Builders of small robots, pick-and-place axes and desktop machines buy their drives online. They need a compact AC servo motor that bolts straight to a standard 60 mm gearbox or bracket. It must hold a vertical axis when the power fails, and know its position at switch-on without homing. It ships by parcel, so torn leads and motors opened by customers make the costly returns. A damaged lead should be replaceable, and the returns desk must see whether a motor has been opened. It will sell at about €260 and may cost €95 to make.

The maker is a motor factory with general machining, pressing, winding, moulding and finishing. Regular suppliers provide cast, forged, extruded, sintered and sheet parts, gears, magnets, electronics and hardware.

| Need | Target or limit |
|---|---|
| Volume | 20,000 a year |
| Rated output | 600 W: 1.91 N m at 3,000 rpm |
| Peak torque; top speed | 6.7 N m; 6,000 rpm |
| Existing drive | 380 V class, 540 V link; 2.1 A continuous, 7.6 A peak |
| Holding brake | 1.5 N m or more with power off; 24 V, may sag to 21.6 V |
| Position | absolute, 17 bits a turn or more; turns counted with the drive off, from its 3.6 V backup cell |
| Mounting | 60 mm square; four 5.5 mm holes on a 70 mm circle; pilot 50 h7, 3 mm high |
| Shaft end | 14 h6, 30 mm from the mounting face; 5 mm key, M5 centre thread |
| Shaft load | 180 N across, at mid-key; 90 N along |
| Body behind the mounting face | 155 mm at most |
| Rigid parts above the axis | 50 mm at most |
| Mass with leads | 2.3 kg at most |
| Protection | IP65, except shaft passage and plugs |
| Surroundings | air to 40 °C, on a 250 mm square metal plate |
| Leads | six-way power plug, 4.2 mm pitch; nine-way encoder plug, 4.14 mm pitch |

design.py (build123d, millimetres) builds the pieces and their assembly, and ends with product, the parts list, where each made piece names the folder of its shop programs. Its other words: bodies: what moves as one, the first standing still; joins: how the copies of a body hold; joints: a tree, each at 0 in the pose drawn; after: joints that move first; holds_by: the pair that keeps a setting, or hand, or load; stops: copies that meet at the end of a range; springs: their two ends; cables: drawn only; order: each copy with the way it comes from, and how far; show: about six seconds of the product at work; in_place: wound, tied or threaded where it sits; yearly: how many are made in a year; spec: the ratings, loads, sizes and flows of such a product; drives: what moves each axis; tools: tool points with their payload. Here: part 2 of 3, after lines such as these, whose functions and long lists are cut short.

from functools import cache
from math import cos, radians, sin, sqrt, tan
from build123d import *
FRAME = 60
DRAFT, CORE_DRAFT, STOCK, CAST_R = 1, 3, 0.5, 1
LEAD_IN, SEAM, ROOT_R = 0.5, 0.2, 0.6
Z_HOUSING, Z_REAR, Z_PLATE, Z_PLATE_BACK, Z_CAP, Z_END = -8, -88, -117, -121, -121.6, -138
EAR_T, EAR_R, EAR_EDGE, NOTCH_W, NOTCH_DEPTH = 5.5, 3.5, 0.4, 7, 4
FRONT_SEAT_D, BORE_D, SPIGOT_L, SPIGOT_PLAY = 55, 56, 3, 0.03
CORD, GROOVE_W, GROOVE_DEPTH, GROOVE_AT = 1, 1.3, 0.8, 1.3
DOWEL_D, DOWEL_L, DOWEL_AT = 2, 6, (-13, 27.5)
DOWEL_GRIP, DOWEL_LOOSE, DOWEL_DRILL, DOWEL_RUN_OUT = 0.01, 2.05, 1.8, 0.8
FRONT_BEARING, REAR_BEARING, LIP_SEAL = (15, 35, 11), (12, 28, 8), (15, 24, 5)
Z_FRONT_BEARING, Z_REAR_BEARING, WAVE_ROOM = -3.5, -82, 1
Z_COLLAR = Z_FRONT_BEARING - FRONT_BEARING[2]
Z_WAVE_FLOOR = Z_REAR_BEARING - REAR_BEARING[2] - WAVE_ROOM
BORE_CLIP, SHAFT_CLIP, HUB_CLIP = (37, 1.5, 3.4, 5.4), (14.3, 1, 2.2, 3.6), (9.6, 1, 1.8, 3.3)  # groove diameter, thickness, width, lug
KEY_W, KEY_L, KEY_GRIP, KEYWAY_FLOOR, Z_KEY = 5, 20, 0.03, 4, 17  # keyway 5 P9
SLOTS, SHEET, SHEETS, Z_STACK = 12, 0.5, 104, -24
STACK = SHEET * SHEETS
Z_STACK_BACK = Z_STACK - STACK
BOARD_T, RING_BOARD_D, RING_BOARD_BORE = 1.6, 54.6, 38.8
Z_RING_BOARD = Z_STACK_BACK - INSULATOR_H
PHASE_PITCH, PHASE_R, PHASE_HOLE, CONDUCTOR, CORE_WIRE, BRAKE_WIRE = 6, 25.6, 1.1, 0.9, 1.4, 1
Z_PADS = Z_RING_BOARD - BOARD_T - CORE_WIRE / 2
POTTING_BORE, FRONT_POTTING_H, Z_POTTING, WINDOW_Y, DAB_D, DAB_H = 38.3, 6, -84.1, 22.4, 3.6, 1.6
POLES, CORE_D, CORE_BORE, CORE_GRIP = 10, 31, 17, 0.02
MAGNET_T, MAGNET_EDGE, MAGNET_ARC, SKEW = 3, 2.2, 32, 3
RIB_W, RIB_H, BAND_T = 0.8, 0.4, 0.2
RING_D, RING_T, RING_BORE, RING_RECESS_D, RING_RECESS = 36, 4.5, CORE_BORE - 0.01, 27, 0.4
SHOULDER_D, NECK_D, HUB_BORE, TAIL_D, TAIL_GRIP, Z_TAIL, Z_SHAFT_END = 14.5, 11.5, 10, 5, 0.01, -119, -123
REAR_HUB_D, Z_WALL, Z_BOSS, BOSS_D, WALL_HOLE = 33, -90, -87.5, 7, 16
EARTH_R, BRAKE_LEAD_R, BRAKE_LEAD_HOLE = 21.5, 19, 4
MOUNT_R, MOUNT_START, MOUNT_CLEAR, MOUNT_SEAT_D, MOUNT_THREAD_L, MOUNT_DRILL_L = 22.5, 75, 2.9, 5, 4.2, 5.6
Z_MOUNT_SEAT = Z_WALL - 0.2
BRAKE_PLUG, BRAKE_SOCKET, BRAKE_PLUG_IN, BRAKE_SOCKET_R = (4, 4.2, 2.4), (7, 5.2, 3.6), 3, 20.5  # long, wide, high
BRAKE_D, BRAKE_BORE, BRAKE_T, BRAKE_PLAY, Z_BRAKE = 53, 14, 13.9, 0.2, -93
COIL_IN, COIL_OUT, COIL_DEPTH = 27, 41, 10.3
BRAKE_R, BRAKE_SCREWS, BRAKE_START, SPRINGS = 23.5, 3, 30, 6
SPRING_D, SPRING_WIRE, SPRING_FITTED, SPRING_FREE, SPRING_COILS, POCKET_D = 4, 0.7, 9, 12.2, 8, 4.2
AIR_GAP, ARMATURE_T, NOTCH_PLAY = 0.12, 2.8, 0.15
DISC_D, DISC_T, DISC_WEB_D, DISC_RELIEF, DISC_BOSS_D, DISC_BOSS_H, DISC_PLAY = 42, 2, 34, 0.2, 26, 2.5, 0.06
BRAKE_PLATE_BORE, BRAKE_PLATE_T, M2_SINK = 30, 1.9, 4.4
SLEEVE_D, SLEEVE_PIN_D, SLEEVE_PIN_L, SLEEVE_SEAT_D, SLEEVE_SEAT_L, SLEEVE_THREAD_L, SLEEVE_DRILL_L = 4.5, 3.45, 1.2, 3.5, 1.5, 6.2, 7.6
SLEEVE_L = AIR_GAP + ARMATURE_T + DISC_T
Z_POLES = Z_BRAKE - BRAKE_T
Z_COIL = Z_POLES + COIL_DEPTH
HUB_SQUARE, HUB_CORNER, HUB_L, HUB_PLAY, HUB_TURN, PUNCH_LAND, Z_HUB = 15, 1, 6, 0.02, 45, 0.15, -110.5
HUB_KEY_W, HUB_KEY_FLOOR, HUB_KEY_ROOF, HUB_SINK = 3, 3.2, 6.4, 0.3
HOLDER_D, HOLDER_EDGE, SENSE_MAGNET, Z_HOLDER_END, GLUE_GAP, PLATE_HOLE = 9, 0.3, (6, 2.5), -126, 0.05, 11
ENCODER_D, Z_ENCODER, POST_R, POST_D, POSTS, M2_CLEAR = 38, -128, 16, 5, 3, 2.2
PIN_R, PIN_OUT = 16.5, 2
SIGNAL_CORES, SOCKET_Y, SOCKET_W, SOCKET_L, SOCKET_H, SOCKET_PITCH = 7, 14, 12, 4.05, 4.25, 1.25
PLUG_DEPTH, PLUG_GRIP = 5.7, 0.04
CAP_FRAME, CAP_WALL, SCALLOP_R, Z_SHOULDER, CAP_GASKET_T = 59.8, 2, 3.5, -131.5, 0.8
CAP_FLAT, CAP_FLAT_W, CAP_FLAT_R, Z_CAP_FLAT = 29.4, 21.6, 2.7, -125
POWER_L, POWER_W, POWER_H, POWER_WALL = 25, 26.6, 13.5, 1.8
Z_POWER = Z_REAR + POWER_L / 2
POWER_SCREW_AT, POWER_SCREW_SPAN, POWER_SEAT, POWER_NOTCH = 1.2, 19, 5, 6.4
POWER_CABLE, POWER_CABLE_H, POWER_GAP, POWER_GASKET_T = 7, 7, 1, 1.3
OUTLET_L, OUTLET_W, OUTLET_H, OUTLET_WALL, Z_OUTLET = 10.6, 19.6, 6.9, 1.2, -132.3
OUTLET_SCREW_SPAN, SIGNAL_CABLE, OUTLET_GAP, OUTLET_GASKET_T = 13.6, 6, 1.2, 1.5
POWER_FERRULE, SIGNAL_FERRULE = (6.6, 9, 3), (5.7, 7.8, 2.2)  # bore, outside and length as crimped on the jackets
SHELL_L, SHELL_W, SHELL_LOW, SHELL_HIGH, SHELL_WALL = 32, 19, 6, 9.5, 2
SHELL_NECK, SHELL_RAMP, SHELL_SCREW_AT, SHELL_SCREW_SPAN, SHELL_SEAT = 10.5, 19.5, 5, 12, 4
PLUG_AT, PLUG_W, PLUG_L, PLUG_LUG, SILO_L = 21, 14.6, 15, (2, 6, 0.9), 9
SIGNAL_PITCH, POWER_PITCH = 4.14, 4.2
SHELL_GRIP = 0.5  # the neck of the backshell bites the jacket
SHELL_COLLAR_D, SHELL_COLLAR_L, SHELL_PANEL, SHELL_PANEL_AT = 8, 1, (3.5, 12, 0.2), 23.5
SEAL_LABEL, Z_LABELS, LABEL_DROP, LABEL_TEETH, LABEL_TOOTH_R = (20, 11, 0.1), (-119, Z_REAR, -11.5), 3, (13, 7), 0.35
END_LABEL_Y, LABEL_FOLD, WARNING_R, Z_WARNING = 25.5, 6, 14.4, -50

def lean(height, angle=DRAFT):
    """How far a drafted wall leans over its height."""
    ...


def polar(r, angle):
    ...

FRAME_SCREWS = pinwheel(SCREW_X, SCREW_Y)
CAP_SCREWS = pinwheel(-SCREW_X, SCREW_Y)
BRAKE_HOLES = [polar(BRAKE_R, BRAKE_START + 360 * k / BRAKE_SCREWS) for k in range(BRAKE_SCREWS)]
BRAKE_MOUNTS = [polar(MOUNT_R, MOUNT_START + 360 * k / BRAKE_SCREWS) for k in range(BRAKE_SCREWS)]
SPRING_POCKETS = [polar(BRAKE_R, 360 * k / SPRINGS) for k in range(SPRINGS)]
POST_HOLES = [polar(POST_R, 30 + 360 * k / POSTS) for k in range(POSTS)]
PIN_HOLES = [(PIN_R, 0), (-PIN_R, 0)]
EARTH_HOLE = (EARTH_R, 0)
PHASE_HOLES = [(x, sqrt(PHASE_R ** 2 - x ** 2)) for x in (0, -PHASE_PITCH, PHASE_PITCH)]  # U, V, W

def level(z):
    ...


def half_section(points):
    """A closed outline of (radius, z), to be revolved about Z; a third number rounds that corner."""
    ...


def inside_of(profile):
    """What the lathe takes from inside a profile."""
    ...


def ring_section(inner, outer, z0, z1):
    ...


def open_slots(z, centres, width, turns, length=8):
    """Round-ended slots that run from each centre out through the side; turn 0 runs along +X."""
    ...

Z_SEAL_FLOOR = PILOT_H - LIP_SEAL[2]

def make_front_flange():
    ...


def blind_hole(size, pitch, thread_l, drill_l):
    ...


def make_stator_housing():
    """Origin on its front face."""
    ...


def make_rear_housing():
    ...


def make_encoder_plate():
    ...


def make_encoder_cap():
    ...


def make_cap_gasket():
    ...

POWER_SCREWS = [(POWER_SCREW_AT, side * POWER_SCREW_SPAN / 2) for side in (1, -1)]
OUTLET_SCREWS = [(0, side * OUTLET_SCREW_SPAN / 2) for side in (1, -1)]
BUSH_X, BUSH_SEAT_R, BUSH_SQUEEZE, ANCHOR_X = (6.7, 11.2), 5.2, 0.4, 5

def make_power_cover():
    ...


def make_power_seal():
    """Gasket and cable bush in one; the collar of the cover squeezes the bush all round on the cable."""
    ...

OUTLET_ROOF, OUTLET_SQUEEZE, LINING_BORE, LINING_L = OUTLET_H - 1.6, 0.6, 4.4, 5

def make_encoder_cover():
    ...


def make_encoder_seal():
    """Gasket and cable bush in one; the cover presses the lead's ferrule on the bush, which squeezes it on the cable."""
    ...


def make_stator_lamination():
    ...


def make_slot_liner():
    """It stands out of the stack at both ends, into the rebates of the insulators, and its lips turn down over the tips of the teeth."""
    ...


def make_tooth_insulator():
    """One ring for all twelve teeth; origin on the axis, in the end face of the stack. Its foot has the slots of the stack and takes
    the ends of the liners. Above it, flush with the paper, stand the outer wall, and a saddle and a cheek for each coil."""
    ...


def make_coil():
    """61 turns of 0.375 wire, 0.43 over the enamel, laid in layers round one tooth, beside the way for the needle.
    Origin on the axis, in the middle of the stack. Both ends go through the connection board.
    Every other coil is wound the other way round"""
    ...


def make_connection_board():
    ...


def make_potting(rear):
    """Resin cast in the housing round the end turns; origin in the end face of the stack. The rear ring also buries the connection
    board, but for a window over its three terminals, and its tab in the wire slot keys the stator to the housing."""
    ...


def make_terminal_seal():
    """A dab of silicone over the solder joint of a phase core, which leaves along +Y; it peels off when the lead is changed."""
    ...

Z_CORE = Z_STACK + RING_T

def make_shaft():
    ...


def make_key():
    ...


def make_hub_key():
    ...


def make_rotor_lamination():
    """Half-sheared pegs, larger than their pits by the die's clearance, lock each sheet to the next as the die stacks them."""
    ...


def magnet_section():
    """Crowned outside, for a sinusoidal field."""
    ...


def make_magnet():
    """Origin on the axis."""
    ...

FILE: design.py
def make_magnet_band():
    """Wound taut over the crowns of one row of magnets."""
    crown = magnet_section().edges().sort_by(Axis.Y)[-1].radius
    with BuildPart() as band:
        with BuildSketch():
            for r, mode in ((crown + BAND_T, Mode.ADD), (crown, Mode.SUBTRACT)):
                with BuildSketch(mode=mode) as loop:
                    RegularPolygon((CORE_D / 2 + MAGNET_T - crown) * cos(radians(180 / POLES)) + r, POLES, major_radius=False, rotation=90)
                    fillet(loop.vertices(), r)
        extrude(amount=STACK / 2)
    return band.part


def make_balance_ring():
    """Origin on its outer face; the recess in the other clears the pegs of the last sheet."""
    r, bore, floor = RING_D / 2, RING_BORE / 2, RING_T - RING_RECESS
    with BuildPart() as ring:
        revolve(half_section([(bore + LEAD_IN, 0), (r - LEAD_IN, 0), (r, LEAD_IN), (r, RING_T - LEAD_IN), (r - LEAD_IN, RING_T), (RING_RECESS_D / 2 + RING_RECESS, RING_T),
                              (RING_RECESS_D / 2, floor), (bore + LEAD_IN, floor), (bore, floor - LEAD_IN), (bore, LEAD_IN)]), Axis.Z)
    return ring.part


HOLDER_L = Z_TAIL - Z_HOLDER_END


def make_magnet_holder():
    """Origin on the face that seats on the shaft's shoulder. The brake hub passes over it."""
    pocket, floor, edge = (SENSE_MAGNET[0] + GLUE_GAP) / 2, SENSE_MAGNET[1] - HOLDER_L, HOLDER_EDGE
    with BuildPart() as holder:
        revolve(half_section([(TAIL_D / 2 + edge, 0), (HOLDER_D / 2 - edge, 0), (HOLDER_D / 2, -edge), (HOLDER_D / 2, edge - HOLDER_L),
                              (HOLDER_D / 2 - edge, -HOLDER_L), (pocket + edge, -HOLDER_L), (pocket, edge - HOLDER_L), (pocket, floor),
                              (TAIL_D / 2, floor), (TAIL_D / 2, -edge)]), Axis.Z)
    return holder.part


def make_encoder_magnet():
    with BuildPart() as magnet:
        Cylinder(SENSE_MAGNET[0] / 2, SENSE_MAGNET[1], align=(Align.CENTER, Align.CENTER, Align.MIN))
        chamfer(magnet.edges().filter_by(GeomType.CIRCLE), 0.15)
    return magnet.part


# ---------------------------------------------------------------- brake

@cache
def brake_blank(stock=0.0):
    """The pot as pressed; origin on its back."""
    r, face = (BRAKE_D - BRAKE_PLAY) / 2, -BRAKE_T - stock
    with BuildPart() as pot:
        revolve(half_section([(BRAKE_BORE / 2, 0), (r - 0.7, 0), (r - 0.2, -0.4), (r, -0.4), (r, face), (COIL_OUT / 2, face), (COIL_OUT / 2, COIL_DEPTH - BRAKE_T),
                              (COIL_IN / 2, COIL_DEPTH - BRAKE_T), (COIL_IN / 2, face), (BRAKE_BORE / 2, face)]), Axis.Z)
    return pot.part


def make_brake_body():
    with BuildPart() as body:
        add(brake_blank())
        with Locations(*BRAKE_MOUNTS):
            add(blind_hole(2.5, 0.45, MOUNT_THREAD_L, MOUNT_DRILL_L), mode=Mode.SUBTRACT)
        with Locations(*[Pos(x, y, -BRAKE_T) * Rot(X=180) for x, y in BRAKE_HOLES]):
            add(blind_hole(2, 0.4, SLEEVE_THREAD_L, SLEEVE_DRILL_L), mode=Mode.SUBTRACT)
            Cylinder(SLEEVE_SEAT_D / 2, 2 * SLEEVE_SEAT_L, mode=Mode.SUBTRACT)
        with BuildSketch(level(-BRAKE_T)):
            with Locations(*SPRING_POCKETS):
                Circle(POCKET_D / 2)
        extrude(amount=SPRING_FITTED - AIR_GAP, mode=Mode.SUBTRACT)
        with Locations((0, BRAKE_LEAD_R)):
            Hole(BRAKE_LEAD_HOLE / 2, depth=BRAKE_T - COIL_DEPTH + 1)
    return body.part


def make_brake_coil():
    with BuildPart() as coil:
        revolve(ring_section(COIL_IN + 0.2, COIL_OUT - 0.2, 0, 0.5 - COIL_DEPTH), Axis.Z)
        fillet(coil.edges().filter_by(GeomType.CIRCLE), 0.5)
    return coil.part


def make_lead_sleeve():
    """Lines the holes in the pot and in the housing's wall; its foot is set in the coil's potting."""
    with BuildPart() as sleeve:
        revolve(ring_section(BRAKE_LEAD_HOLE - 1, BRAKE_LEAD_HOLE - 0.1, 0, Z_WALL + 1 - Z_COIL), Axis.Z)
    return sleeve.part


def make_brake_spring():
    with BuildPart() as spring:
        revolve(ring_section(SPRING_D - 2 * SPRING_WIRE, SPRING_D, 0, SPRING_FITTED), Axis.Z)
    return spring.part


def armature_section():
    """Three notches ride on the sleeves, which take the torque; the small bore lets it cover the inner pole."""
    with BuildSketch() as sketch:
        Circle(BRAKE_D / 2)
        with PolarLocations(BRAKE_R + 4, BRAKE_SCREWS, BRAKE_START):
            SlotCenterToCenter(8, SLEEVE_D + NOTCH_PLAY, mode=Mode.SUBTRACT)
        fillet([v for v in sketch.vertices() if abs(Vector(v).length - BRAKE_D / 2) < 0.01 and abs(v.Y) > 0.1], 1.3)
        Circle(BRAKE_BORE / 2, mode=Mode.SUBTRACT)
    return sketch.sketch


def make_armature():
    with BuildPart() as armature:
        extrude(armature_section(), amount=ARMATURE_T)
    return armature.part


def square_bar(side, z0, z1, taper=0.0):
    """The section of the brake hub, from z0 to z1."""
    with BuildPart() as bar:
        with BuildSketch(level(z0)):
            RectangleRounded(side, side, HUB_CORNER)
        extrude(amount=z1 - z0, taper=taper)
    return bar.part


@cache
def disc_blank(stock=0.0):
    """Origin in its rear rubbing face. Only the rim rubs; a boss behind gives the square hole its length, and a lead-in for the hub."""
    web, boss, side, face = DISC_WEB_D / 2, DISC_BOSS_D / 2, HUB_SQUARE + DISC_PLAY, DISC_T - DISC_RELIEF
    with BuildPart() as disc:
        revolve(inside_of([(boss - 0.3, -DISC_BOSS_H), (boss, DISC_RELIEF), (web - 2 * DISC_RELIEF, DISC_RELIEF), (web + 2 * stock, -stock), (DISC_D / 2, -stock),
                           (DISC_D / 2, DISC_T + stock), (web + 2 * stock, DISC_T + stock), (web - 2 * DISC_RELIEF, face)]), Axis.Z)
        add(square_bar(side - stock, -DISC_BOSS_H, face, taper=DRAFT if stock else 0), mode=Mode.SUBTRACT)
        add(square_bar(side - stock, LEAD_IN + stock / 2 - DISC_BOSS_H, -DISC_BOSS_H, taper=-45), mode=Mode.SUBTRACT)
    return disc.part


def make_friction_disc():
    with BuildPart() as disc:
        add(disc_blank())
    return disc.part


def make_brake_plate():
    """Origin in its back; the countersunk screws centre it."""
    with BuildPart() as plate:
        with BuildSketch():
            Circle(BRAKE_D / 2)
            Circle(BRAKE_PLATE_BORE / 2, mode=Mode.SUBTRACT)
        extrude(amount=BRAKE_PLATE_T)
        with Locations(*[Pos(x, y) * Rot(X=180) for x, y in BRAKE_HOLES]):
            CounterSinkHole(M2_CLEAR / 2, M2_SINK / 2, counter_sink_angle=90)
    return plate.part


# From the end of the pin that stands in the pot, over the shoulder on the ground pole face, to the end that carries the plate
SLEEVE_PROFILE = [(SLEEVE_PIN_D / 2 - 0.3, SLEEVE_L + SLEEVE_PIN_L), (SLEEVE_PIN_D / 2, SLEEVE_L + SLEEVE_PIN_L - 0.3), (SLEEVE_PIN_D / 2, SLEEVE_L),
                  (SLEEVE_D / 2, SLEEVE_L), (SLEEVE_D / 2, 0)]


def make_brake_sleeve():
    with BuildPart() as sleeve:
        revolve(inside_of(SLEEVE_PROFILE), Axis.Z)
        Hole(M2_CLEAR / 2)
    return sleeve.part


def hub_bore(stock=0.0):
    """The keyway points into a corner of the square."""
    with BuildSketch() as sketch:
        Circle(HUB_BORE / 2 - stock)
        with Locations(Rot(Z=-HUB_TURN)):
            Rectangle(HUB_KEY_W + HUB_PLAY, HUB_KEY_ROOF, align=(Align.CENTER, Align.MIN))
    return sketch.sketch


@cache
def hub_blank(stock=0.0):
    """Origin in its back. The front goes in first, and has the lead-ins for the disc and the shaft."""
    with BuildPart() as hub:
        add(square_bar(HUB_SQUARE, 0, HUB_L - LEAD_IN))
        add(square_bar(HUB_SQUARE - 2 * PUNCH_LAND, HUB_L - LEAD_IN, HUB_L, taper=45))
        extrude(hub_bore(stock), amount=HUB_L, mode=Mode.SUBTRACT)
    return hub.part


def make_brake_hub():
    with BuildPart() as hub:
        add(hub_blank())
        revolve(inside_of([(HUB_BORE / 2 + HUB_SINK, HUB_L), (HUB_BORE / 2 - HUB_SINK, HUB_L - 2 * HUB_SINK)]), Axis.Z, mode=Mode.SUBTRACT)
    return hub.part


def make_brake_socket():
    """Two-way in-line housing on the coil's leads; origin under its mouth, which looks along -X. A slot takes the plug's keying rib."""
    with BuildPart() as socket:
        Box(*BRAKE_SOCKET, align=(Align.MIN, Align.CENTER, Align.MIN))
        with Locations((0, 0, BRAKE_SOCKET[2] / 2)):
            Box(2 * BRAKE_PLUG_IN, *BRAKE_PLUG[1:], mode=Mode.SUBTRACT)
        with Locations((0, 0, BRAKE_SOCKET[2])):
            Box(2 * BRAKE_PLUG_IN, 1.2, 2, mode=Mode.SUBTRACT)
    return socket.part


def make_brake_plug():
    """Origin at its nose."""
    length, width, height = BRAKE_PLUG
    with BuildPart() as plug:
        Box(length, width + PLUG_GRIP, height, align=(Align.MAX, Align.CENTER, Align.CENTER))
        with Locations((0, 0, height / 2)):
            Box(length, 1, 1, align=(Align.MAX, Align.CENTER, Align.CENTER))
    return plug.part


# ---------------------------------------------------------------- encoder board

def make_encoder_board():
    with BuildPart() as board:
        with BuildSketch():
            Circle(ENCODER_D / 2)
            with Locations(*POST_HOLES):
                Circle(M2_CLEAR / 2, mode=Mode.SUBTRACT)
            with Locations(*PIN_HOLES):
                Circle(DOWEL_LOOSE / 2, mode=Mode.SUBTRACT)
        extrude(amount=BOARD_T)
    return board.part


def make_board_socket():
    """JST GH side-entry header, seven ways; its mouth looks along +Y."""
    with BuildPart() as socket:
        Box(SOCKET_W, SOCKET_L, SOCKET_H, align=(Align.CENTER, Align.CENTER, Align.MIN))
        with Locations((0, 0.5, SOCKET_H / 2)):
            Box(SOCKET_W - 1.8, SOCKET_L - 1, SOCKET_H - 1.4, mode=Mode.SUBTRACT)
        with Locations((-2, 0.5, SOCKET_H - 0.6)):
            Box(1.2, SOCKET_L - 1, 0.6, mode=Mode.SUBTRACT)
    return socket.part


def make_board_plug():
    """JST GH housing with its keying rib; origin at its nose."""
    with BuildPart() as plug:
        Box(SOCKET_W - 1.8 + PLUG_GRIP, PLUG_DEPTH, SOCKET_H - 1.4, align=(Align.CENTER, Align.MIN, Align.CENTER))
        with Locations((-2, 0, (SOCKET_H - 1.4) / 2)):
            Box(1, PLUG_DEPTH, 0.6, align=(Align.CENTER, Align.MIN, Align.CENTER))
    return plug.part


# ---------------------------------------------------------------- plugs

SHELL_SCREWS = [(SHELL_SCREW_AT, side * SHELL_SCREW_SPAN / 2) for side in (1, -1)]


def shell_body(wall):
    """Half of the backshell, or with a wall the room inside it."""
    end = SHELL_L + wall
    with BuildPart() as body:
        with BuildSketch(Plane.XZ):
            Polygon((wall, 0), (end, 0), (end, SHELL_HIGH - wall), (SHELL_RAMP + wall / 5, SHELL_HIGH - wall),
                    (SHELL_NECK + wall / 5, SHELL_LOW - wall), (wall, SHELL_LOW - wall), align=None)
        extrude(amount=SHELL_W, both=True)
        with BuildSketch():
            with Locations((wall, 0)):
                Rectangle(end - wall, SHELL_W - 2 * wall, align=(Align.MIN, Align.CENTER))
        extrude(amount=SHELL_HIGH, taper=DRAFT, mode=Mode.INTERSECT)
    return body.part


@cache
def shell_room():
    """Room for the cable between the screw bosses, for the plug, and for the lug that holds it."""
    with BuildPart() as room:
        add(shell_body(SHELL_WALL))
        fillet([e for e in room.edges() if e.center().Z > 0.1 and e.center().X < SHELL_L], ROOT_R)
        extrude(open_slots(0, SHELL_SCREWS, 5.6, (90, 270)), amount=SHELL_LOW, taper=-DRAFT, mode=Mode.SUBTRACT)
        with Locations((0, SHELL_SCREW_SPAN / 2 - 2.8, 0), (0, -SHELL_W / 2, 0)):
            Box(SHELL_SCREW_AT, (SHELL_W - SHELL_SCREW_SPAN) / 2 + 2.8, SHELL_LOW, align=Align.MIN, mode=Mode.SUBTRACT)
        with Locations(Rot(Y=90)):
            Cylinder((SIGNAL_CABLE - SHELL_GRIP) / 2, 2 * SHELL_WALL + 2)
        split(bisect_by=Plane.XY)
        with Locations((PLUG_AT + 1 + PLUG_LUG[0] / 2, 0, PLUG_W / 2)):
            Box(PLUG_LUG[0] + 0.2, PLUG_LUG[1] + 0.2, PLUG_LUG[2] + 0.1, align=(Align.CENTER, Align.CENTER, Align.MIN))
        # Notches in the side walls
        with Locations((SHELL_L - 9, 0, 0)):
            Box(10, SHELL_W + 2, 2.5, align=(Align.MIN, Align.CENTER, Align.MIN))
    return room.part


@cache
def shell_half():
    with BuildPart() as half:
        add(shell_body(0))
        with Locations(Rot(Y=90)):
            Cylinder(SHELL_COLLAR_D / 2, 2 * SHELL_COLLAR_L)
        split(bisect_by=Plane.XY)
        add(shell_room(), mode=Mode.SUBTRACT)
        # A shallow panel in the flat of the shell
        with Locations((SHELL_PANEL_AT, 0, SHELL_HIGH)):
            Box(*SHELL_PANEL, align=(Align.CENTER, Align.CENTER, Align.MAX), mode=Mode.SUBTRACT)
        with Locations((SHELL_L, 0, SHELL_HIGH)):
            Box(10, 6, 2 * SHELL_WALL, mode=Mode.SUBTRACT)
    return half.part


def make_backshell_top():
    with BuildPart() as top:
        add(shell_half())
        with Locations(*[(x, y, SHELL_LOW) for x, y in SHELL_SCREWS]):
            CounterBoreHole(2.5 / 2, 4.8 / 2, SHELL_LOW - SHELL_SEAT)
    return top.part


def make_backshell_bottom():
    with BuildPart() as bottom:
        add(shell_half())
        with Locations(*SHELL_SCREWS):
            Hole(1.8 / 2)  # pilots of the tapping screws
    return bottom.part


def make_encoder_plug():
    """Nine-way Mini-Universal MATE-N-LOK plug, 4.14 pitch; origin on its wire face."""
    with BuildPart() as plug:
        Box(PLUG_L, PLUG_W, PLUG_W, align=(Align.MIN, Align.CENTER, Align.CENTER))
        fillet(plug.edges().filter_by(Axis.X), 0.6)
        with Locations((1, 0, 0)):
            Box(PLUG_LUG[0], PLUG_LUG[1], PLUG_W + 2 * PLUG_LUG[2], align=(Align.MIN, Align.CENTER, Align.CENTER))
        with BuildSketch(Plane.YZ.offset(PLUG_L)):
            with GridLocations(SIGNAL_PITCH, SIGNAL_PITCH, 3, 3):
                RectangleRounded(3.7, 3.7, 0.6)
        extrude(amount=SILO_L)
        with BuildSketch(Plane.YZ.offset(PLUG_L + SILO_L)):
            with GridLocations(SIGNAL_PITCH, SIGNAL_PITCH, 3, 3):
                Circle(1.2)
        extrude(amount=-SILO_L, mode=Mode.SUBTRACT)
    return plug.part


def make_power_plug():
    """Six-way receptacle housing, 4.2 pitch, with its latch; origin on its wire face."""
    wide, high, body_l = 3 * POWER_PITCH + 0.4, 2 * POWER_PITCH + 0.6, 10
    with BuildPart() as plug:
        Box(body_l, wide, high, align=(Align.MIN, Align.CENTER, Align.CENTER))
        fillet(plug.edges().filter_by(Axis.X), 0.5)
        with BuildSketch(Plane.YZ.offset(body_l)):
            with GridLocations(POWER_PITCH, POWER_PITCH, 3, 2):
                RectangleRounded(3.6, 3.6, 0.7)
        extrude(amount=SILO_L)
        for at, depth, size in ((body_l + SILO_L, -SILO_L, 2.4), (0, 2, 3.3)):
            with BuildSketch(Plane.YZ.offset(at)):
                with GridLocations(POWER_PITCH, POWER_PITCH, 3, 2):
                    Rectangle(size, size)
            extrude(amount=depth, mode=Mode.SUBTRACT)
        with BuildSketch(Plane.XZ.shift_origin((0, 0, high / 2))):
            Polygon((7, 0), (9, 0), (9, 2), (14.5, 2), (14.5, 0.8), (15.5, 0.8), (17, 2.4), (17, 3.2), (4, 3.2), (1, 4.4), (1, 3), (4, 2), (7, 2), align=None)
        extrude(amount=2, both=True)
    return plug.part


# ---------------------------------------------------------------- standard parts

def make_bearing_ring(sizes, outer):
    bore, outside, width = sizes
    land, ball = bore + 0.32 * (outside - bore), 0.28 * (outside - bore)
    with BuildPart() as ring:
        revolve(ring_section(*((land + 0.6, outside) if outer else (bore, land)), 0, width), Axis.Z)
        chamfer(ring.edges().filter_by(GeomType.CIRCLE).group_by(SortBy.RADIUS)[-1 if outer else 0], 0.3)
        with Locations((0, 0, width / 2)):
            Torus((bore + outside) / 4, ball / 2 + (0 if outer else 0.02), mode=Mode.ADD if outer else Mode.SUBTRACT)
    return ring.part


def make_circlip(sizes, internal):
    """DIN 471 and DIN 472, as seated in the groove."""
    groove, thick, width, lug = sizes
    way, seat = (-1 if internal else 1), groove / 2
    free = (0, -0.25 * way * width), seat + 0.75 * way * width
    (outer_at, outer), (inner_at, inner) = (((0, 0), seat), free)[::-way]
    with BuildPart() as clip:
        with BuildSketch():
            with Locations(outer_at):
                Circle(outer)
            with Locations(inner_at):
                Circle(inner, mode=Mode.SUBTRACT)
            with Locations(*[polar(seat + 0.56 * way * lug, 90 + side * 120 * lug / groove) for side in (-1, 1)]):
                Circle(0.44 * lug)
                Circle(0.22 * lug, mode=Mode.SUBTRACT)
            Polygon((0, 0), polar(groove, 90 - 80 * lug / groove), polar(groove, 90 + 80 * lug / groove), align=None, mode=Mode.SUBTRACT)
        extrude(amount=thick)
    return clip.part


def make_wave_washer():
    """Three waves of 0.3 strip, 2 high when free."""
    outer, inner, thick = REAR_BEARING[1] / 2 - 0.4, REAR_BEARING[1] / 2 - 3, 0.3
    rise, grid = (WAVE_ROOM + 0.2 - thick) / 2, [3.5 * k for k in range(-4, 5)]
    wave = Face.make_surface_from_array_of_points([[(x, y, rise * (1 + (x ** 3 - 3 * x * y * y) / outer ** 3) - 0.1) for x in grid] for y in grid])
    with BuildPart() as washer:
        extrude(wave, amount=thick, dir=(0, 0, 1))
        revolve(ring_section(2 * inner, 2 * outer, -1, 2), Axis.Z, mode=Mode.INTERSECT)
    return washer.part


def make_lip_seal():
    bore, outside, width = LIP_SEAL[0] / 2, LIP_SEAL[1] / 2, LIP_SEAL[2]
    with BuildPart() as seal:
        revolve(half_section([(outside - 0.4, 0), (outside, 0.4), (outside, width), (bore + 0.4, width), (bore + 0.8, 3), (bore - 0.2, 1.4), (bore + 0.6, 0.6),
                              (bore + 1.6, 0.6), (bore + 1.8, width - 1.3), (outside - 1.4, width - 1.3), (outside - 1.4, 0)]), Axis.Z)
    return seal.part


def make_o_ring(seat_d):
    """As fitted: stretched a little, and squeezed between the floor of its groove and the seat."""
    with BuildPart() as ring:
        Torus((seat_d - GROOVE_DEPTH) / 2, CORD / 2)
    return ring.part


def make_socket_screw(head, key, d, length):
    """head: its outline from the top down to the bearing face; key: across the flats of the socket."""
    with BuildPart() as screw:
        revolve(inside_of([*head, (d / 2, 0), (d / 2, 0.12 * d - length), (0.38 * d, -length)]), Axis.Z)
        with BuildSketch(level(head[0][1])):
            RegularPolygon(key / 2, 6, major_radius=False)
        extrude(amount=-0.55 * head[0][1], mode=Mode.SUBTRACT)
    return screw.part


def make_cap_screw(length, d=3, head_d=5.5, key=2.5):
    """ISO 4762."""
    return make_socket_screw([(head_d / 2 - 0.08 * d, d), (head_d / 2, 0.9 * d), (head_d / 2, 0)], key, d, length)


def make_earth_screw():
    """ISO 7380, M3 x 6."""
    return make_socket_screw([(1.25, 1.65), (2.1, 1.15), (2.6, 0.66), (2.85, 0.25), (2.85, 0)], 2, 3, 6)


def make_pan_screw(d, length, head_d, head_h, point=0.0):
    """Cross-recessed pan head."""
    with BuildPart() as screw:
        tip = [(d / 2, point - length), (0.2, -length)] if point else [(d / 2, 0.12 * d - length), (0.38 * d, -length)]
        revolve(inside_of([(head_d / 2, head_h), (head_d / 2, 0), (d / 2, 0), *tip]), Axis.Z)
        fillet(screw.edges().group_by(Axis.Z)[-1], head_h / 2)
        with BuildSketch(level(head_h)):
            Rectangle(0.55 * head_d, 0.13 * head_d)
            Rectangle(0.13 * head_d, 0.55 * head_d)
        extrude(amount=-0.55 * head_h, mode=Mode.SUBTRACT)
    return screw.part


def make_countersunk_screw(length):
    """ISO 7046, M2; origin in the top of its head."""
    with BuildPart() as screw:
        revolve(inside_of([(1.9, 0), (1.9, -0.3), (1, -1.2), (1, 0.24 - length), (0.76, -length)]), Axis.Z)
        with BuildSketch():
            Rectangle(2, 0.5)
            Rectangle(0.5, 2)
        extrude(amount=-0.8, mode=Mode.SUBTRACT)
    return screw.part


LUG_T, LUG_L, LUG_BARREL, LOCK_WASHER_T = 0.7, 9, 2.6, 0.4


def make_earth_lug():
    """Ring terminal for M3; its barrel points along +Y."""
    with BuildPart() as lug:
        with BuildSketch():
            Circle(2.75)
            Rectangle(LUG_BARREL, LUG_L - 3, align=(Align.CENTER, Align.MIN))
            Circle(1.6, mode=Mode.SUBTRACT)
        extrude(amount=LUG_T)
        with BuildSketch(Plane.XZ.offset(-LUG_L)):
            with Locations((0, LUG_BARREL / 2 + 0.1)):
                Circle(LUG_BARREL / 2)
        extrude(amount=4.5)
    return lug.part


def make_lock_washer():
    """DIN 6798 A 3.2, pressed flat."""
    with BuildPart() as washer:
        with BuildSketch():
            Circle(3)
            Circle(1.6, mode=Mode.SUBTRACT)
            with PolarLocations(3, 9):
                Rectangle(1.4, 0.3, mode=Mode.SUBTRACT)
        extrude(amount=LOCK_WASHER_T)
    return washer.part


def make_dowel():
    """ISO 2338, at the upper limit of m6."""
    with BuildPart() as dowel:
        Cylinder((DOWEL_D + DOWEL_GRIP) / 2, DOWEL_L, align=(Align.CENTER, Align.CENTER, Align.MIN))
        chamfer(dowel.edges().filter_by(GeomType.CIRCLE), 0.2)
    return dowel.part


def make_ferrule(sizes):
    bore, outside, length = sizes
    with BuildPart() as ferrule:
        revolve(ring_section(bore, outside, 0, length), Axis.Z)
    return ferrule.part


def make_tamper_seal():
    with BuildPart() as label:
        with BuildSketch():
            Rectangle(*SEAL_LABEL[:2])
            # Its edge is toothed like a stamp's
            (long, high, _), (along, across) = SEAL_LABEL, LABEL_TEETH
            for grid in ((long / along, high, along, 2), (long, high / across, 2, across)):
                with GridLocations(*grid):
                    Circle(LABEL_TOOTH_R, mode=Mode.SUBTRACT)
        extrude(amount=SEAL_LABEL[2])
    return label.part


def make_folded_seal():
    """A tamper seal folded into the corner between the power cover's back and the rear housing; origin in that corner."""
    long, wide, thick = SEAL_LABEL
    with BuildPart() as label:
        Box(long - LABEL_FOLD, wide, thick, align=(Align.MAX, Align.CENTER, Align.MIN))
        Box(thick, wide, LABEL_FOLD, align=(Align.MAX, Align.CENTER, Align.MIN))
    return label.part


def make_warning_label():
    """Hot-surface sign; its openings stand for the black print, heat rising from a plate."""
    with BuildPart() as label:
        with BuildSketch() as sign:
            Polygon(*[polar(WARNING_R, angle) for angle in (90, 210, 330)], align=None)
            fillet(sign.vertices(), 1.5)
            with Locations((0, -4.2)):
                SlotOverall(12, 1.2, mode=Mode.SUBTRACT)
            with Locations((-3, 0.8), (0, 0.8), (3, 0.8)):
                SlotOverall(6, 1.2, rotation=90, mode=Mode.SUBTRACT)
        extrude(amount=SEAL_LABEL[2])
    return label.part


# ---------------------------------------------------------------- assembly

AXIS_H = FRAME / 2

MOTOR = Plane((0, 0, AXIS_H), x_dir=(0, 1, 0), z_dir=(1, 0, 0)).location
FLIP = Rot(Y=180)
POWER_PLACE = Pos(Z_POWER, 0, FRAME)
OUTLET_PLACE = Pos(Z_OUTLET, 0, AXIS_H + CAP_FLAT)
SHELL_PLACE = Pos(-76, 44, SHELL_HIGH) * Rot(Z=180)
PLUG_PLACE = Pos(-127, 72, 39) * Rot(130, 36, -103)
TEETH = [360 * k / SLOTS for k in range(SLOTS)]
Z_MIDDLE = Z_STACK - STACK / 2
Z_SOCKET = Z_ENCODER - BOARD_T
LANES = [polar(1.8, 60 * k) for k in range(6)]  # the six cores in the power lead
SIGNAL_LANES = [(0, 0), *[polar(1, 60 * k) for k in range(SIGNAL_CORES - 1)]]
Z_BRAKE_PLATE = Z_POLES - SLEEVE_L - BRAKE_PLATE_T
Z_LUG = Z_BOSS + LOCK_WASHER_T + LUG_T
FERRULE_X = ANCHOR_X - lean(POWER_CABLE_H + POWER_FERRULE[1] / 2) - POWER_FERRULE[2]
BRAKE_SOCKET_PLACE = MOTOR * Pos(-BRAKE_PLUG_IN, -BRAKE_SOCKET_R, Z_WALL)
ROW_TURNS = (SKEW / 2, -SKEW / 2)
# Three tamper seals on the side of the frame, and one on the end of the cap that reaches up over the encoder cover
SEAL_PLACES = [*[Pos(z, -FRAME / 2, AXIS_H - LABEL_DROP) * Rot(X=90) for z in Z_LABELS], Pos(Z_END, 0, AXIS_H + END_LABEL_Y) * Rot(Y=-90)]


def at(z, x=0, y=0, turn=0):
    """The place of a round piece whose origin stands at station z."""
    return MOTOR * Pos(x, y, z) * Rot(Z=turn)


def spot(x, y, z):
    """A point of the motor's section at station z, in the product's frame."""
    return (z, x, AXIS_H + y)


if __name__ == "__main__":
    stator_lamination, rotor_lamination = make_stator_lamination(), make_rotor_lamination()
    insulator, liner, coil, magnet, band = make_tooth_insulator(), make_slot_liner(), make_coil(), make_magnet(), make_magnet_band()
    balance_ring, spring, sleeve, rear_o_ring = make_balance_ring(), make_brake_spring(), make_brake_sleeve(), make_o_ring(BORE_D)
    flange_screw, tie_screw, cap_screw, brake_screw = make_cap_screw(10), make_cap_screw(40), make_cap_screw(20), make_cap_screw(6, 2.5, 4.5, 2)
    power_screw, outlet_screw, board_screw = make_cap_screw(8, 2.5, 4.5, 2), make_countersunk_screw(10), make_pan_screw(2, 6, 4, 1.6)
    shell_screw, plate_screw, dowel, dab = make_pan_screw(2.2, 9.5, 4.2, 1.8, point=1.8), make_countersunk_screw(12), make_dowel(), make_terminal_seal()
    tamper_seal = make_tamper_seal()
    assembly = Compound(children=[
        at(Z_HOUSING) * make_stator_housing(),  # Stator housing-1
        at(0) * make_front_flange(),  # Front flange-1
        at(Z_REAR) * make_rear_housing(),  # Rear housing-1
        at(Z_PLATE) * make_encoder_plate(),  # Encoder plate-1
        at(Z_PLATE_BACK) * make_cap_gasket(),  # Cap gasket-1
        at(Z_CAP) * make_encoder_cap(),  # Encoder cap-1
        at(Z_HOUSING - GROOVE_AT) * make_o_ring(FRONT_SEAT_D),  # Front O-ring-1
        *[at(z + GROOVE_AT) * rear_o_ring for z in (Z_REAR, Z_PLATE)],  # Rear O-ring
        *[at(z - DOWEL_L / 2, *DOWEL_AT) * dowel for z in (Z_REAR, Z_PLATE)],  # Dowel
        *[at(Z_ENCODER - PIN_OUT, x, y) * dowel for x, y in PIN_HOLES],  # Dowel
        *[at(-NOTCH_DEPTH, x, y) * flange_screw for x, y in FRAME_SCREWS],  # Flange screw
        *[at(Z_PLATE_BACK, x, y) * FLIP * tie_screw for x, y in FRAME_SCREWS],  # Tie screw
        *[at(Z_SHOULDER, x, y) * FLIP * cap_screw for x, y in CAP_SCREWS],  # Cap screw
        *[at(Z_STACK - SHEET * (k + 1)) * stator_lamination for k in range(SHEETS)],  # Stator lamination
        *[at(Z_MIDDLE, turn=turn) * liner for turn in TEETH],  # Slot liner
        *[place * insulator for place in (at(Z_STACK), at(Z_STACK_BACK) * FLIP)],  # Tooth insulator
        *[at(Z_MIDDLE, turn=turn) * coil for turn in TEETH],  # Coil
        at(Z_RING_BOARD) * FLIP * make_connection_board(),  # Connection board-1
        at(Z_STACK) * make_potting(rear=False),  # Front potting-1
        at(Z_STACK_BACK) * FLIP * make_potting(rear=True),  # Rear potting-1
        *[at(Z_RING_BOARD - BOARD_T, x, y) * FLIP * dab for x, y in PHASE_HOLES],  # Terminal seal
        at(Z_BOSS, *EARTH_HOLE) * make_lock_washer(),  # Lock washer-1
        at(Z_LUG, *EARTH_HOLE) * Rot(X=180) * make_earth_lug(),  # Earth lug-1
        at(Z_LUG, *EARTH_HOLE) * make_earth_screw(),  # Earth screw-1
        at(0) * make_shaft(),  # Shaft-1
        at(Z_KEY, 0, KEYWAY_FLOOR) * make_key(),  # Key-1
        at(Z_HUB, 0, HUB_KEY_FLOOR) * make_hub_key(),  # Hub key-1
        *[place * balance_ring for place in (at(Z_CORE) * FLIP, at(Z_STACK_BACK - RING_T))],  # Balance ring
        *[at(Z_STACK - SHEET * (k + 1)) * rotor_lamination for k in range(SHEETS // 2)],  # Rotor lamination
        *[at(Z_MIDDLE - SHEET * k) * FLIP * rotor_lamination for k in range(SHEETS // 2)],  # Rotor lamination
        *[at(Z_MIDDLE - row * STACK / 2, turn=360 * k / POLES + turn) * magnet for row, turn in enumerate(ROW_TURNS) for k in range(POLES)],  # Magnet
        *[at(Z_MIDDLE - row * STACK / 2, turn=turn) * band for row, turn in enumerate(ROW_TURNS)],  # Magnet band
        at(Z_COLLAR) * make_bearing_ring(FRONT_BEARING, outer=False),  # Front bearing inner ring-1
        at(Z_COLLAR) * make_bearing_ring(FRONT_BEARING, outer=True),  # Front bearing outer ring-1
        at(Z_WAVE_FLOOR + WAVE_ROOM) * make_bearing_ring(REAR_BEARING, outer=False),  # Rear bearing inner ring-1
        at(Z_WAVE_FLOOR + WAVE_ROOM) * make_bearing_ring(REAR_BEARING, outer=True),  # Rear bearing outer ring-1
        at(Z_COLLAR - BORE_CLIP[1]) * make_circlip(BORE_CLIP, internal=True),  # Bore circlip-1
        at(Z_FRONT_BEARING) * make_circlip(SHAFT_CLIP, internal=False),  # Shaft circlip-1
        at(Z_WAVE_FLOOR) * make_wave_washer(),  # Wave washer-1
        at(Z_SEAL_FLOOR) * make_lip_seal(),  # Lip seal-1
        at(Z_BRAKE) * make_brake_body(),  # Brake body-1
        at(Z_COIL) * make_brake_coil(),  # Brake coil-1
        at(Z_COIL, 0, BRAKE_LEAD_R) * make_lead_sleeve(),  # Lead sleeve-1
        *[at(Z_POLES - AIR_GAP, x, y) * spring for x, y in SPRING_POCKETS],  # Brake spring
        *[at(Z_POLES - SLEEVE_L, x, y) * sleeve for x, y in BRAKE_HOLES],  # Brake sleeve
        at(Z_POLES - AIR_GAP - ARMATURE_T) * make_armature(),  # Armature-1
        at(Z_POLES - SLEEVE_L, turn=HUB_TURN) * make_friction_disc(),  # Friction disc-1
        at(Z_BRAKE_PLATE) * make_brake_plate(),  # Brake plate-1
        *[at(Z_BRAKE_PLATE, x, y) * FLIP * plate_screw for x, y in BRAKE_HOLES],  # Brake plate screw
        *[at(Z_MOUNT_SEAT, x, y) * brake_screw for x, y in BRAKE_MOUNTS],  # Brake screw
        BRAKE_SOCKET_PLACE * make_brake_socket(),  # Brake socket-1
        BRAKE_SOCKET_PLACE * Pos(BRAKE_PLUG_IN, 0, BRAKE_SOCKET[2] / 2) * make_brake_plug(),  # Brake plug-1
        at(Z_HUB - HUB_L, turn=HUB_TURN) * make_brake_hub(),  # Brake hub-1
        at(Z_HUB - HUB_L - HUB_CLIP[1], turn=180) * make_circlip(HUB_CLIP, internal=False),  # Hub circlip-1
        at(Z_TAIL) * make_magnet_holder(),  # Magnet holder-1
        at(Z_HOLDER_END) * make_encoder_magnet(),  # Encoder magnet-1
        at(Z_ENCODER) * FLIP * make_encoder_board(),  # Encoder board-1
        *[at(Z_SOCKET, x, y) * FLIP * board_screw for x, y in POST_HOLES],  # Board screw
        at(Z_SOCKET, 0, SOCKET_Y) * FLIP * make_board_socket(),  # Board socket-1
        at(Z_SOCKET - SOCKET_H / 2, 0, SOCKET_Y + 1 - SOCKET_L / 2) * FLIP * make_board_plug(),  # Board plug-1
        POWER_PLACE * make_power_seal(),  # Power seal-1
        POWER_PLACE * Pos(FERRULE_X, 0, POWER_CABLE_H) * Rot(Y=90) * make_ferrule(POWER_FERRULE),  # Power ferrule-1
        POWER_PLACE * make_power_cover(),  # Power cover-1
        *[POWER_PLACE * Pos(x, y, POWER_SEAT) * power_screw for x, y in POWER_SCREWS],  # Power cover screw
        OUTLET_PLACE * make_encoder_seal(),  # Encoder seal-1
        OUTLET_PLACE * Pos(0, 0, OUTLET_ROOF - SIGNAL_FERRULE[2]) * make_ferrule(SIGNAL_FERRULE),  # Encoder ferrule-1
        OUTLET_PLACE * make_encoder_cover(),  # Encoder cover-1
        *[OUTLET_PLACE * Pos(x, y, OUTLET_H) * outlet_screw for x, y in OUTLET_SCREWS],  # Encoder cover screw
        PLUG_PLACE * make_power_plug(),  # Power plug-1
        SHELL_PLACE * Rot(X=180) * make_backshell_bottom(),  # Backshell bottom-1
        SHELL_PLACE * Pos(PLUG_AT, 0, 0) * make_encoder_plug(),  # Encoder plug-1
        SHELL_PLACE * make_backshell_top(),  # Backshell top-1
        *[SHELL_PLACE * Pos(x, y, SHELL_SEAT) * shell_screw for x, y in SHELL_SCREWS],  # Backshell screw
        *[place * tamper_seal for place in SEAL_PLACES],  # Tamper seal
        Pos(Z_REAR, 0, FRAME) * make_folded_seal(),  # Folded seal-1
        Pos(Z_WARNING, -FRAME / 2, AXIS_H - LABEL_DROP) * Rot(X=90) * make_warning_label(),  # Warning label-1
    ])


def copies(name, count, first=1):
    return [f"{name}-{k}" for k in range(first, first + count)]


def made(folder, material, finish, **more):
    return {"folder": folder, "material": material, "finish": finish, **more}


def bought(name, material, finish, grams, **more):
    return {"bought": name, "material": material, "finish": finish, "grams": grams, **more}


def countersunk(length, finish, grams):
    return bought(f"countersunk screw ISO 7046 M2 x {length}", "steel", finish, grams,
                  threads=[{"male": True, "d": 2, "pitch": 0.4, "from": [0, 0, -1.2], "to": [0, 0, -length]}])


def cable(d, finish, start, end, *points):
    """A cable on the frame through the points; it leaves the first along start and reaches the last along end."""
    points = [Vector(p) for p in points]
    between = [(b - a).normalized() + (c - b).normalized() for a, b, c in zip(points, points[1:], points[2:])]
    ways = [Vector(start), *between, Vector(end)]
    return {"d": d, "finish": finish, "through": [["frame", list(p), list(w.normalized())] for p, w in zip(points, ways)]}


def on(place, *point):
    return (place * Pos(*point)).position


def put(*names, way, travel=40):
    return {"put": list(names), "from": list(way), "travel": travel}


def outward(turn):
    """The radial direction of a piece that is turned from the top."""
    return (0, -sin(radians(turn)), cos(radians(turn)))


FRONT, BACK, UP, DOWN, ACROSS = (1, 0, 0), (-1, 0, 0), (0, 0, 1), (0, 0, -1), (0, 1, 0)
STATOR_SHEETS, ROTOR_SHEETS = copies("Stator lamination", SHEETS), copies("Rotor lamination", SHEETS)
COILS, LINERS, MAGNETS = copies("Coil", SLOTS), copies("Slot liner", SLOTS), copies("Magnet", 2 * POLES)
INSULATORS, BANDS, DABS = copies("Tooth insulator", 2), copies("Magnet band", 2), copies("Terminal seal", len(PHASE_HOLES))
POTTINGS = ["Front potting-1", "Rear potting-1"]
PACKS = {"front pack": ROTOR_SHEETS[:SHEETS // 2], "rear pack": ROTOR_SHEETS[SHEETS // 2:]}
BLACK_COAT, BLACK_PLASTIC = "#1d1e20 paint", "#222326 plastic"

POWER_AXIS, Z_JACKET = FRAME + POWER_CABLE_H, Z_POWER + FERRULE_X - 1
PLUG_WAY = on(PLUG_PLACE, 1, 0, 0) - PLUG_PLACE.position
SLEEVE_START, SLEEVE_END, SLEEVE_WAY = Vector(-111, 67, 42), Vector(-119, 66, 43), (-1, -0.1, 0.1)
POWER_LEAD = [(Z_JACKET, 0, POWER_AXIS), (Z_POWER + POWER_L / 2 + 2, 0, POWER_AXIS), (-26, 3, 67.5), (-6, 5.5, 67.5), (11, 10, 66), (22, 19, 60), (21, 29, 52),
              (8, 36.5, 46), (-14, 40, 43), (-35, 43, 42), (-55, 49.5, 42), (-76, 56, 42), (-97, 64, 42), SLEEVE_START]
SIGNAL_LEAD = [*[on(OUTLET_PLACE, 0, 0, up) for up in (0, OUTLET_ROOF - 1, OUTLET_H)], (-126, 1, 73.5), (-111, 1, 77.5), (-93, -0.5, 78.5), (-73, -4, 77.5),
               (-54, -7.5, 75), (-33, -8, 71), (-12, -5, 67), (2, 2, 63), (9, 15, 55), (8, 27, 46), (2, 36, 36), (-14, 42, 25), (-40, 44, 15),
               on(SHELL_PLACE, -8, 0, 0), on(SHELL_PLACE, SHELL_NECK, 0, 0)]
SLEEVE_NECK = Vector(-123, 66.5, 43)
CONTACTS = [(1, -0.5), (1, 0.5), (-1, -0.5), (0, -0.5), (-1, 0.5), (0, 0.5)]  # column and row in the power plug of the core in each lane
LOOP_R, EARTH_LOOP, BRAKE_LOOP, COIL_LOOP = 22, (23.2, -85.6), (20.5, -86.2), (17.5, -85.6)  # radius, or radius and station
Z_BRAKE_PLUG = Z_WALL + BRAKE_SOCKET[2] / 2
CORE_COLOURS = ["red plastic", "white plastic", "blue plastic", "green plastic", "brown plastic", "black plastic", "yellow plastic"]


def power_core(d, finish, lane, x, end, *points):
    """A core of the power lead. It runs unbroken from its contact in the plug, through the jacket, and down the slot in the housing at x."""
    (across, up), (column, row) = LANES[lane], CONTACTS[lane]
    axis = [Vector(p) for p in (SLEEVE_END + SLEEVE_WAY, SLEEVE_END, *POWER_LEAD[::-1])]
    laid = [b + (b - a).cross(Vector(UP)).normalized() * across + (0, 0, up) for a, b in zip(axis, axis[1:])]
    return cable(d, finish, -PLUG_WAY, end, on(PLUG_PLACE, 2, POWER_PITCH * column, POWER_PITCH * row), *laid,
                 (Z_PADS + 3.5, (across + 2 * x) / 3, POWER_AXIS - 2 + 0.6 * up), (Z_PADS, x, FRAME), *points)


def round_hub(r, z, first, last):
    """A service loop between the potting and the wall of the rear housing, from one angle to the other."""
    return [spot(*polar(r, angle), z) for angle in range(first, last + 1, 30)]


def brake_wires(k):
    """One of the brake's two poles: the core of the power lead as far as the brake plug, and the coil's lead from the socket on."""
    side, x = (k - 0.5) * BRAKE_WIRE, PHASE_PITCH / 2 + (k - 0.5) * BRAKE_WIRE
    ends = [on(BRAKE_SOCKET_PLACE, along, 1.25 * side, BRAKE_SOCKET[2] / 2) for along in (BRAKE_PLUG_IN - BRAKE_PLUG[0], BRAKE_SOCKET[0])]
    return [power_core(BRAKE_WIRE, CORE_COLOURS[4 + k], (1, 5)[k], x, ACROSS, spot(x, WINDOW_Y + 2, Z_PADS - 0.3), spot(x - 3, 20.5 - side, BRAKE_LOOP[1] + 0.6),
                       *round_hub(BRAKE_LOOP[0] - side, BRAKE_LOOP[1], 120, 210), spot(*polar(BRAKE_LOOP[0] - side, 240), Z_BRAKE_PLUG + 0.5), ends[0]),
            cable(BRAKE_WIRE, CORE_COLOURS[4 + k], ACROSS, BACK, ends[1], *round_hub(COIL_LOOP[0], COIL_LOOP[1] + side, 315, 405),
                  spot(4, BRAKE_LEAD_R - 0.5 + side, Z_REAR + 1), spot(0, BRAKE_LEAD_R + side, Z_WALL), spot(0, BRAKE_LEAD_R + side, Z_COIL))]


def signal_core(k):
    """A core of the encoder lead, or the drain wire of its screen. It runs once round the inside of the cap, so that it can be plugged in with the cap off."""
    across, z, pin = SIGNAL_LANES[k][0], Z_OUTLET + SIGNAL_LANES[k][1], SOCKET_PITCH * (k - SIGNAL_CORES // 2)
    outlet = [spot(across, y, z) for y in (CAP_FLAT, CAP_FLAT - LINING_L + 0.5)]
    loop = [spot(*polar(LOOP_R + across, angle), z) for angle in (75, *range(45, -270, -45))]
    back = SOCKET_Y + PLUG_DEPTH + 1 - SOCKET_L / 2
    return cable(0.9, CORE_COLOURS[k], DOWN, DOWN, *outlet, *loop, spot(pin - 3, back + 2.7, z), spot(pin, back, Z_SOCKET - SOCKET_H / 2))


product = {
    "name": "60 mm AC servo motor, 600 W, with holding brake",
    "yearly": 20000,
    "pieces": {
        "Front flange": made("front_flange", "aluminium A380", BLACK_COAT),
        "Stator housing": made("stator_housing", "aluminium 6063-T6", BLACK_COAT),
        "Rear housing": made("rear_housing", "aluminium A380", BLACK_COAT),
        "Encoder plate": made("encoder_plate", "aluminium A380", BLACK_COAT),
        "Encoder cap": made("encoder_cap", "aluminium A380", BLACK_COAT),
        "Cap gasket": made("cap_gasket", "rubber FKM", "black rubber"),
        "Power cover": made("power_cover", "PA6-GF30 V0", BLACK_PLASTIC),
        "Power seal": made("power_seal", "rubber FKM", "black rubber"),
        "Encoder cover": made("encoder_cover", "PA6-GF30", BLACK_PLASTIC),
        "Encoder seal": made("encoder_seal", "rubber FKM", "black rubber"),
        "Stator lamination": made("stator_lamination", "electrical steel M400-50A", "steel"),
        "Tooth insulator": made("tooth_insulator", "PBT-GF30 V0", "black plastic"),
        "Connection board": made("connection_board", "FR4", "green plastic"),
        "Shaft": made("shaft", "steel C45", "steel"),  # bought quenched and tempered
        "Rotor lamination": made("rotor_lamination", "electrical steel M400-50A", "steel"),
        "Balance ring": made("balance_ring", "brass C360", "brass"),
        "Magnet holder": made("magnet_holder", "brass C360", "brass"),
        "Brake body": made("brake_body", "sintered steel", "steel"),  # pure iron powder, for its permeability
        "Brake spring": made("brake_spring", "spring steel", "steel"),
        "Brake sleeve": made("brake_sleeve", "free-cutting steel 11SMnPb30", "steel"),
        "Armature": made("armature", "steel DC01", "steel"),
        # The disc is a brake lining: phenolic resin with aramid fibre and mineral fillers, static friction 0.35 or more on ground steel
        "Friction disc": made("friction_disc", "bakelite", "#5a4632 plastic"),
        "Brake plate": made("brake_plate", "steel DC01", "steel"),
        "Brake hub": made("brake_hub", "sintered steel", "steel"),
        "Encoder board": made("encoder_board", "FR4", "green plastic"),
        "Backshell top": made("backshell_top", "PA6-GF30", BLACK_PLASTIC),
        "Backshell bottom": made("backshell_bottom", "PA6-GF30", BLACK_PLASTIC),
        "Coil": bought("enamelled copper wire 0.375, grade 2, class H, motor winding of 61 turns, 1.25 ohm", "copper", "copper", 8.1),
        "Slot liner": bought("slot liner, aramid paper 0.18, creased", "paper", "#e8dfc0 plastic", 0.23),
        "Front potting": bought("potting resin, filled epoxy, class F", "epoxy resin", "#7a4a1e plastic", 2.5),
        "Rear potting": bought("potting resin, filled epoxy, class F", "epoxy resin", "#7a4a1e plastic", 5),
        "Terminal seal": bought("sealant, neutral-cure silicone, electrical grade", "silicone", "white rubber", 0.02),
        "Magnet": bought("arc magnet NdFeB N48SH 9.8 x 3 x 26, nickel plated", "steel", "nickel", 5),  # sintered NdFeB, north and south outward in turn
        "Magnet band": bought("glass-fibre banding tape 0.2, resin impregnated", "glass fibre", "#c9b77a plastic", 1.2),
        "Brake coil": bought("potted solenoid coil 24 V 7.6 W, 76 ohm, 27 x 41 x 9.8", "copper", "copper", 39),
        "Lead sleeve": bought("insulating sleeve, silicone rubber, 3 x 0.45, cut to 7.6", "silicone", "white rubber", 0.1),
        "Encoder magnet": {"bought": "MAGNET 6x2.5"},  # magnetised across its diameter
        "Front bearing inner ring": {"bought": "BEARING 6202"},
        "Front bearing outer ring": {"bought": "BEARING 6202"},
        "Rear bearing inner ring": {"bought": "BEARING 6001"},
        "Rear bearing outer ring": {"bought": "BEARING 6001"},
        "Bore circlip": bought("circlip DIN 472 35 x 1.5", "spring steel", "blackened steel", 3, flexible=True),
        "Shaft circlip": bought("circlip DIN 471 15 x 1", "spring steel", "blackened steel", 0.7, flexible=True),
        "Hub circlip": bought("circlip DIN 471 10 x 1", "spring steel", "blackened steel", 0.4, flexible=True),
        "Wave washer": bought("wave spring washer 22 x 27.2 x 0.3, free height 2, 60 N", "spring steel", "blackened steel", 0.5, flexible=True),
        "Lip seal": bought("shaft lip seal 15 x 24 x 5, FKM", "rubber FKM", "black rubber", 2.5),
        "Front O-ring": {"bought": "ORING 53x1"},  # in FKM
        "Rear O-ring": {"bought": "ORING 54x1"},  # in FKM
        "Key": bought("parallel key DIN 6885 A 5 x 5 x 20", "steel C45", "steel", 3.7),
        "Hub key": bought("parallel key DIN 6885 B 3 x 3 x 6", "steel C45", "steel", 0.4),
        "Dowel": {"bought": "ISO2338 2x6"},
        # Each machine screw but the earth screw has a dry patch on its thread that locks and seals it
        "Flange screw": {"bought": "ISO4762 M3x10", "finish": "blackened steel"},
        "Tie screw": {"bought": "ISO4762 M3x40", "finish": "blackened steel"},
        "Cap screw": {"bought": "ISO4762 M3x20", "finish": "blackened steel"},
        "Brake screw": {"bought": "ISO4762 M2.5x6"},
        "Brake plate screw": countersunk(12, "zinc steel", 0.3),
        "Earth screw": {"bought": "ISO7380 M3x6", "finish": "zinc steel"},
        "Board screw": {"bought": "ISO7045 M2x6"},
        "Power cover screw": {"bought": "ISO4762 M2.5x8", "finish": "blackened steel"},
        "Encoder cover screw": countersunk(10, "blackened steel", 0.25),
        "Backshell screw": {"bought": "TAPPING 2.2x9.5", "finish": "blackened steel"},
        "Earth lug": bought("ring terminal M3, 0.5 mm2, tinned", "copper", "tin", 0.4),
        "Lock washer": bought("serrated lock washer DIN 6798 A 3.2", "spring steel", "zinc steel", 0.06),
        "Power ferrule": bought("crimp ferrule for a 7 mm cable", "aluminium", "aluminium", 0.25),
        "Encoder ferrule": bought("crimp ferrule for a 6 mm cable", "aluminium", "aluminium", 0.15),
        "Brake socket": bought("connector Molex PicoBlade 51047-0200, 2 ways, 125 V 1 A", "PA6", "#efe9d8 plastic", 0.15),
        "Brake plug": bought("plug Molex PicoBlade 51021-0200, 2 ways, 125 V 1 A", "PA6", "white plastic", 0.1),
        "Board socket": bought("connector JST SM07B-GHS-TB, 7 ways, 50 V 1 A", "PA6", "#efe9d8 plastic", 0.3),
        "Board plug": bought("plug JST GHR-07V-S, 7 ways, 50 V 1 A", "PA6", "white plastic", 0.2),
        "Power plug": bought("plug, 6 ways, 4.2 pitch, 600 V 9 A, with crimped contacts", "PA6", "black plastic", 3),
        "Encoder plug": bought("plug AMP 172169-1, 9 ways, with crimped contacts", "PA6", "#e4e2c6 plastic", 5),
        "Tamper seal": bought("self-adhesive tamper seal 20 x 11, blank, to 150 C", "PET", "#c9c9c0 plastic", 0.05),
        "Folded seal": bought("self-adhesive tamper seal 20 x 11, blank, to 150 C, folded as it is applied", "PET", "#c9c9c0 plastic", 0.05),
        "Warning label": bought("self-adhesive hot-surface label ISO 7010 W017, 25 side, to 150 C", "PET", "#f2c200 plastic", 0.05),
    },
    "bodies": {
        "frame": ["Stator housing-1"],
        "rotor": ["Shaft-1", "Key-1", "Hub key-1", *copies("Balance ring", 2), *ROTOR_SHEETS, *MAGNETS, *BANDS, "Front bearing inner ring-1", "Rear bearing inner ring-1",
                  "Shaft circlip-1", "Brake hub-1", "Hub circlip-1", "Magnet holder-1", "Encoder magnet-1"],
        "armature": ["Armature-1"],
        "disc": ["Friction disc-1"],
    },
    "joins": [
        *[[a, b, "weld"] for a, b in zip(STATOR_SHEETS, STATOR_SHEETS[1:])],  # laser seams along the six outside grooves
        *[[sheet, "Stator housing-1", "press"] for sheet in STATOR_SHEETS],  # shrunk in; the potting holds the stack when the hot housing eases
        *[[coil, name, "tie"] for coil in COILS for name in INSULATORS],
        *[[name, "Connection board-1", "solder"] for name in COILS],
        *[[name, other, "glue"] for name, ring in zip(POTTINGS, INSULATORS) for other in ("Stator housing-1", ring, *COILS)],  # cast in place
        *[[name, "Connection board-1", "glue"] for name in DABS],
        *[[a, b, "press"] for pack in PACKS.values() for a, b in zip(pack, pack[1:])],  # interlocked in the die
        *[[name, "Shaft-1", "press"] for name in (*ROTOR_SHEETS, *copies("Balance ring", 2), "Front bearing inner ring-1", "Rear bearing inner ring-1", "Key-1")],
        ["Magnet holder-1", "Shaft-1", "press"],  # with retaining compound
        ["Dowel-1", "Stator housing-1", "press"],
        *[[name, "Encoder plate-1", "press"] for name in copies("Dowel", 3, first=2)],
        *[[name, BANDS[k // POLES], "glue"] for k, name in enumerate(MAGNETS)],  # the same cure bonds each magnet to its pack
        ["Encoder magnet-1", "Magnet holder-1", "glue"],
        ["Lip seal-1", "Front flange-1", "press"],
        ["Bore circlip-1", "Front flange-1", "snap"],
        ["Shaft circlip-1", "Shaft-1", "snap"],
        ["Hub circlip-1", "Shaft-1", "snap"],
        *[[name, "Brake body-1", "glue"] for name in ("Brake coil-1", "Lead sleeve-1")],  # potted in silicone compound
        ["Board socket-1", "Encoder board-1", "solder"],
        *[[f"{name} plug-1", f"{name} socket-1", "press"] for name in ("Board", "Brake")],  # each bought pair latches
        ["Brake socket-1", "Rear housing-1", "glue"],  # a dab of silicone
        *[[name, "Rear housing-1", "glue"] for name in ("Tamper seal-1", "Folded seal-1")],
        *[[name, "Stator housing-1", "glue"] for name in ("Tamper seal-2", "Tamper seal-3", "Warning label-1")],
        ["Tamper seal-4", "Encoder cap-1", "glue"],
    ],
    "joints": [
        {"name": "brake", "type": "slide", "on": "frame", "moves": "armature", "at": spot(0, 0, Z_POLES), "axis": FRONT, "range": [0, AIR_GAP]},
        {"name": "shaft", "type": "hinge", "on": "frame", "moves": "rotor", "at": spot(0, 0, 0), "axis": FRONT, "after": {"brake": AIR_GAP, "disc": AIR_GAP / 2}},
        {"name": "disc", "type": "slide", "on": "rotor", "moves": "disc", "at": spot(0, 0, Z_POLES - SLEEVE_L), "axis": FRONT, "range": [0, AIR_GAP],
         "after": {"brake": AIR_GAP}, "holds_by": ["Armature-1", "Friction disc-1"]},
    ],
    "stops": [
        {"joint": "brake", "at": 0, "between": ["Armature-1", "Friction disc-1"]},
        {"joint": "brake", "at": AIR_GAP, "between": ["Armature-1", "Brake body-1"]},
        {"joint": "disc", "at": 0, "between": ["Friction disc-1", "Brake plate-1"]},
        {"joint": "disc", "at": AIR_GAP, "between": ["Friction disc-1", "Armature-1"]},
    ],
    "springs": [{"copy": name, "from": ["frame", spot(x, y, Z_POLES - AIR_GAP + SPRING_FITTED)], "to": ["armature", spot(x, y, Z_POLES - AIR_GAP)]}
                for name, (x, y) in zip(copies("Brake spring", SPRINGS), SPRING_POCKETS)],
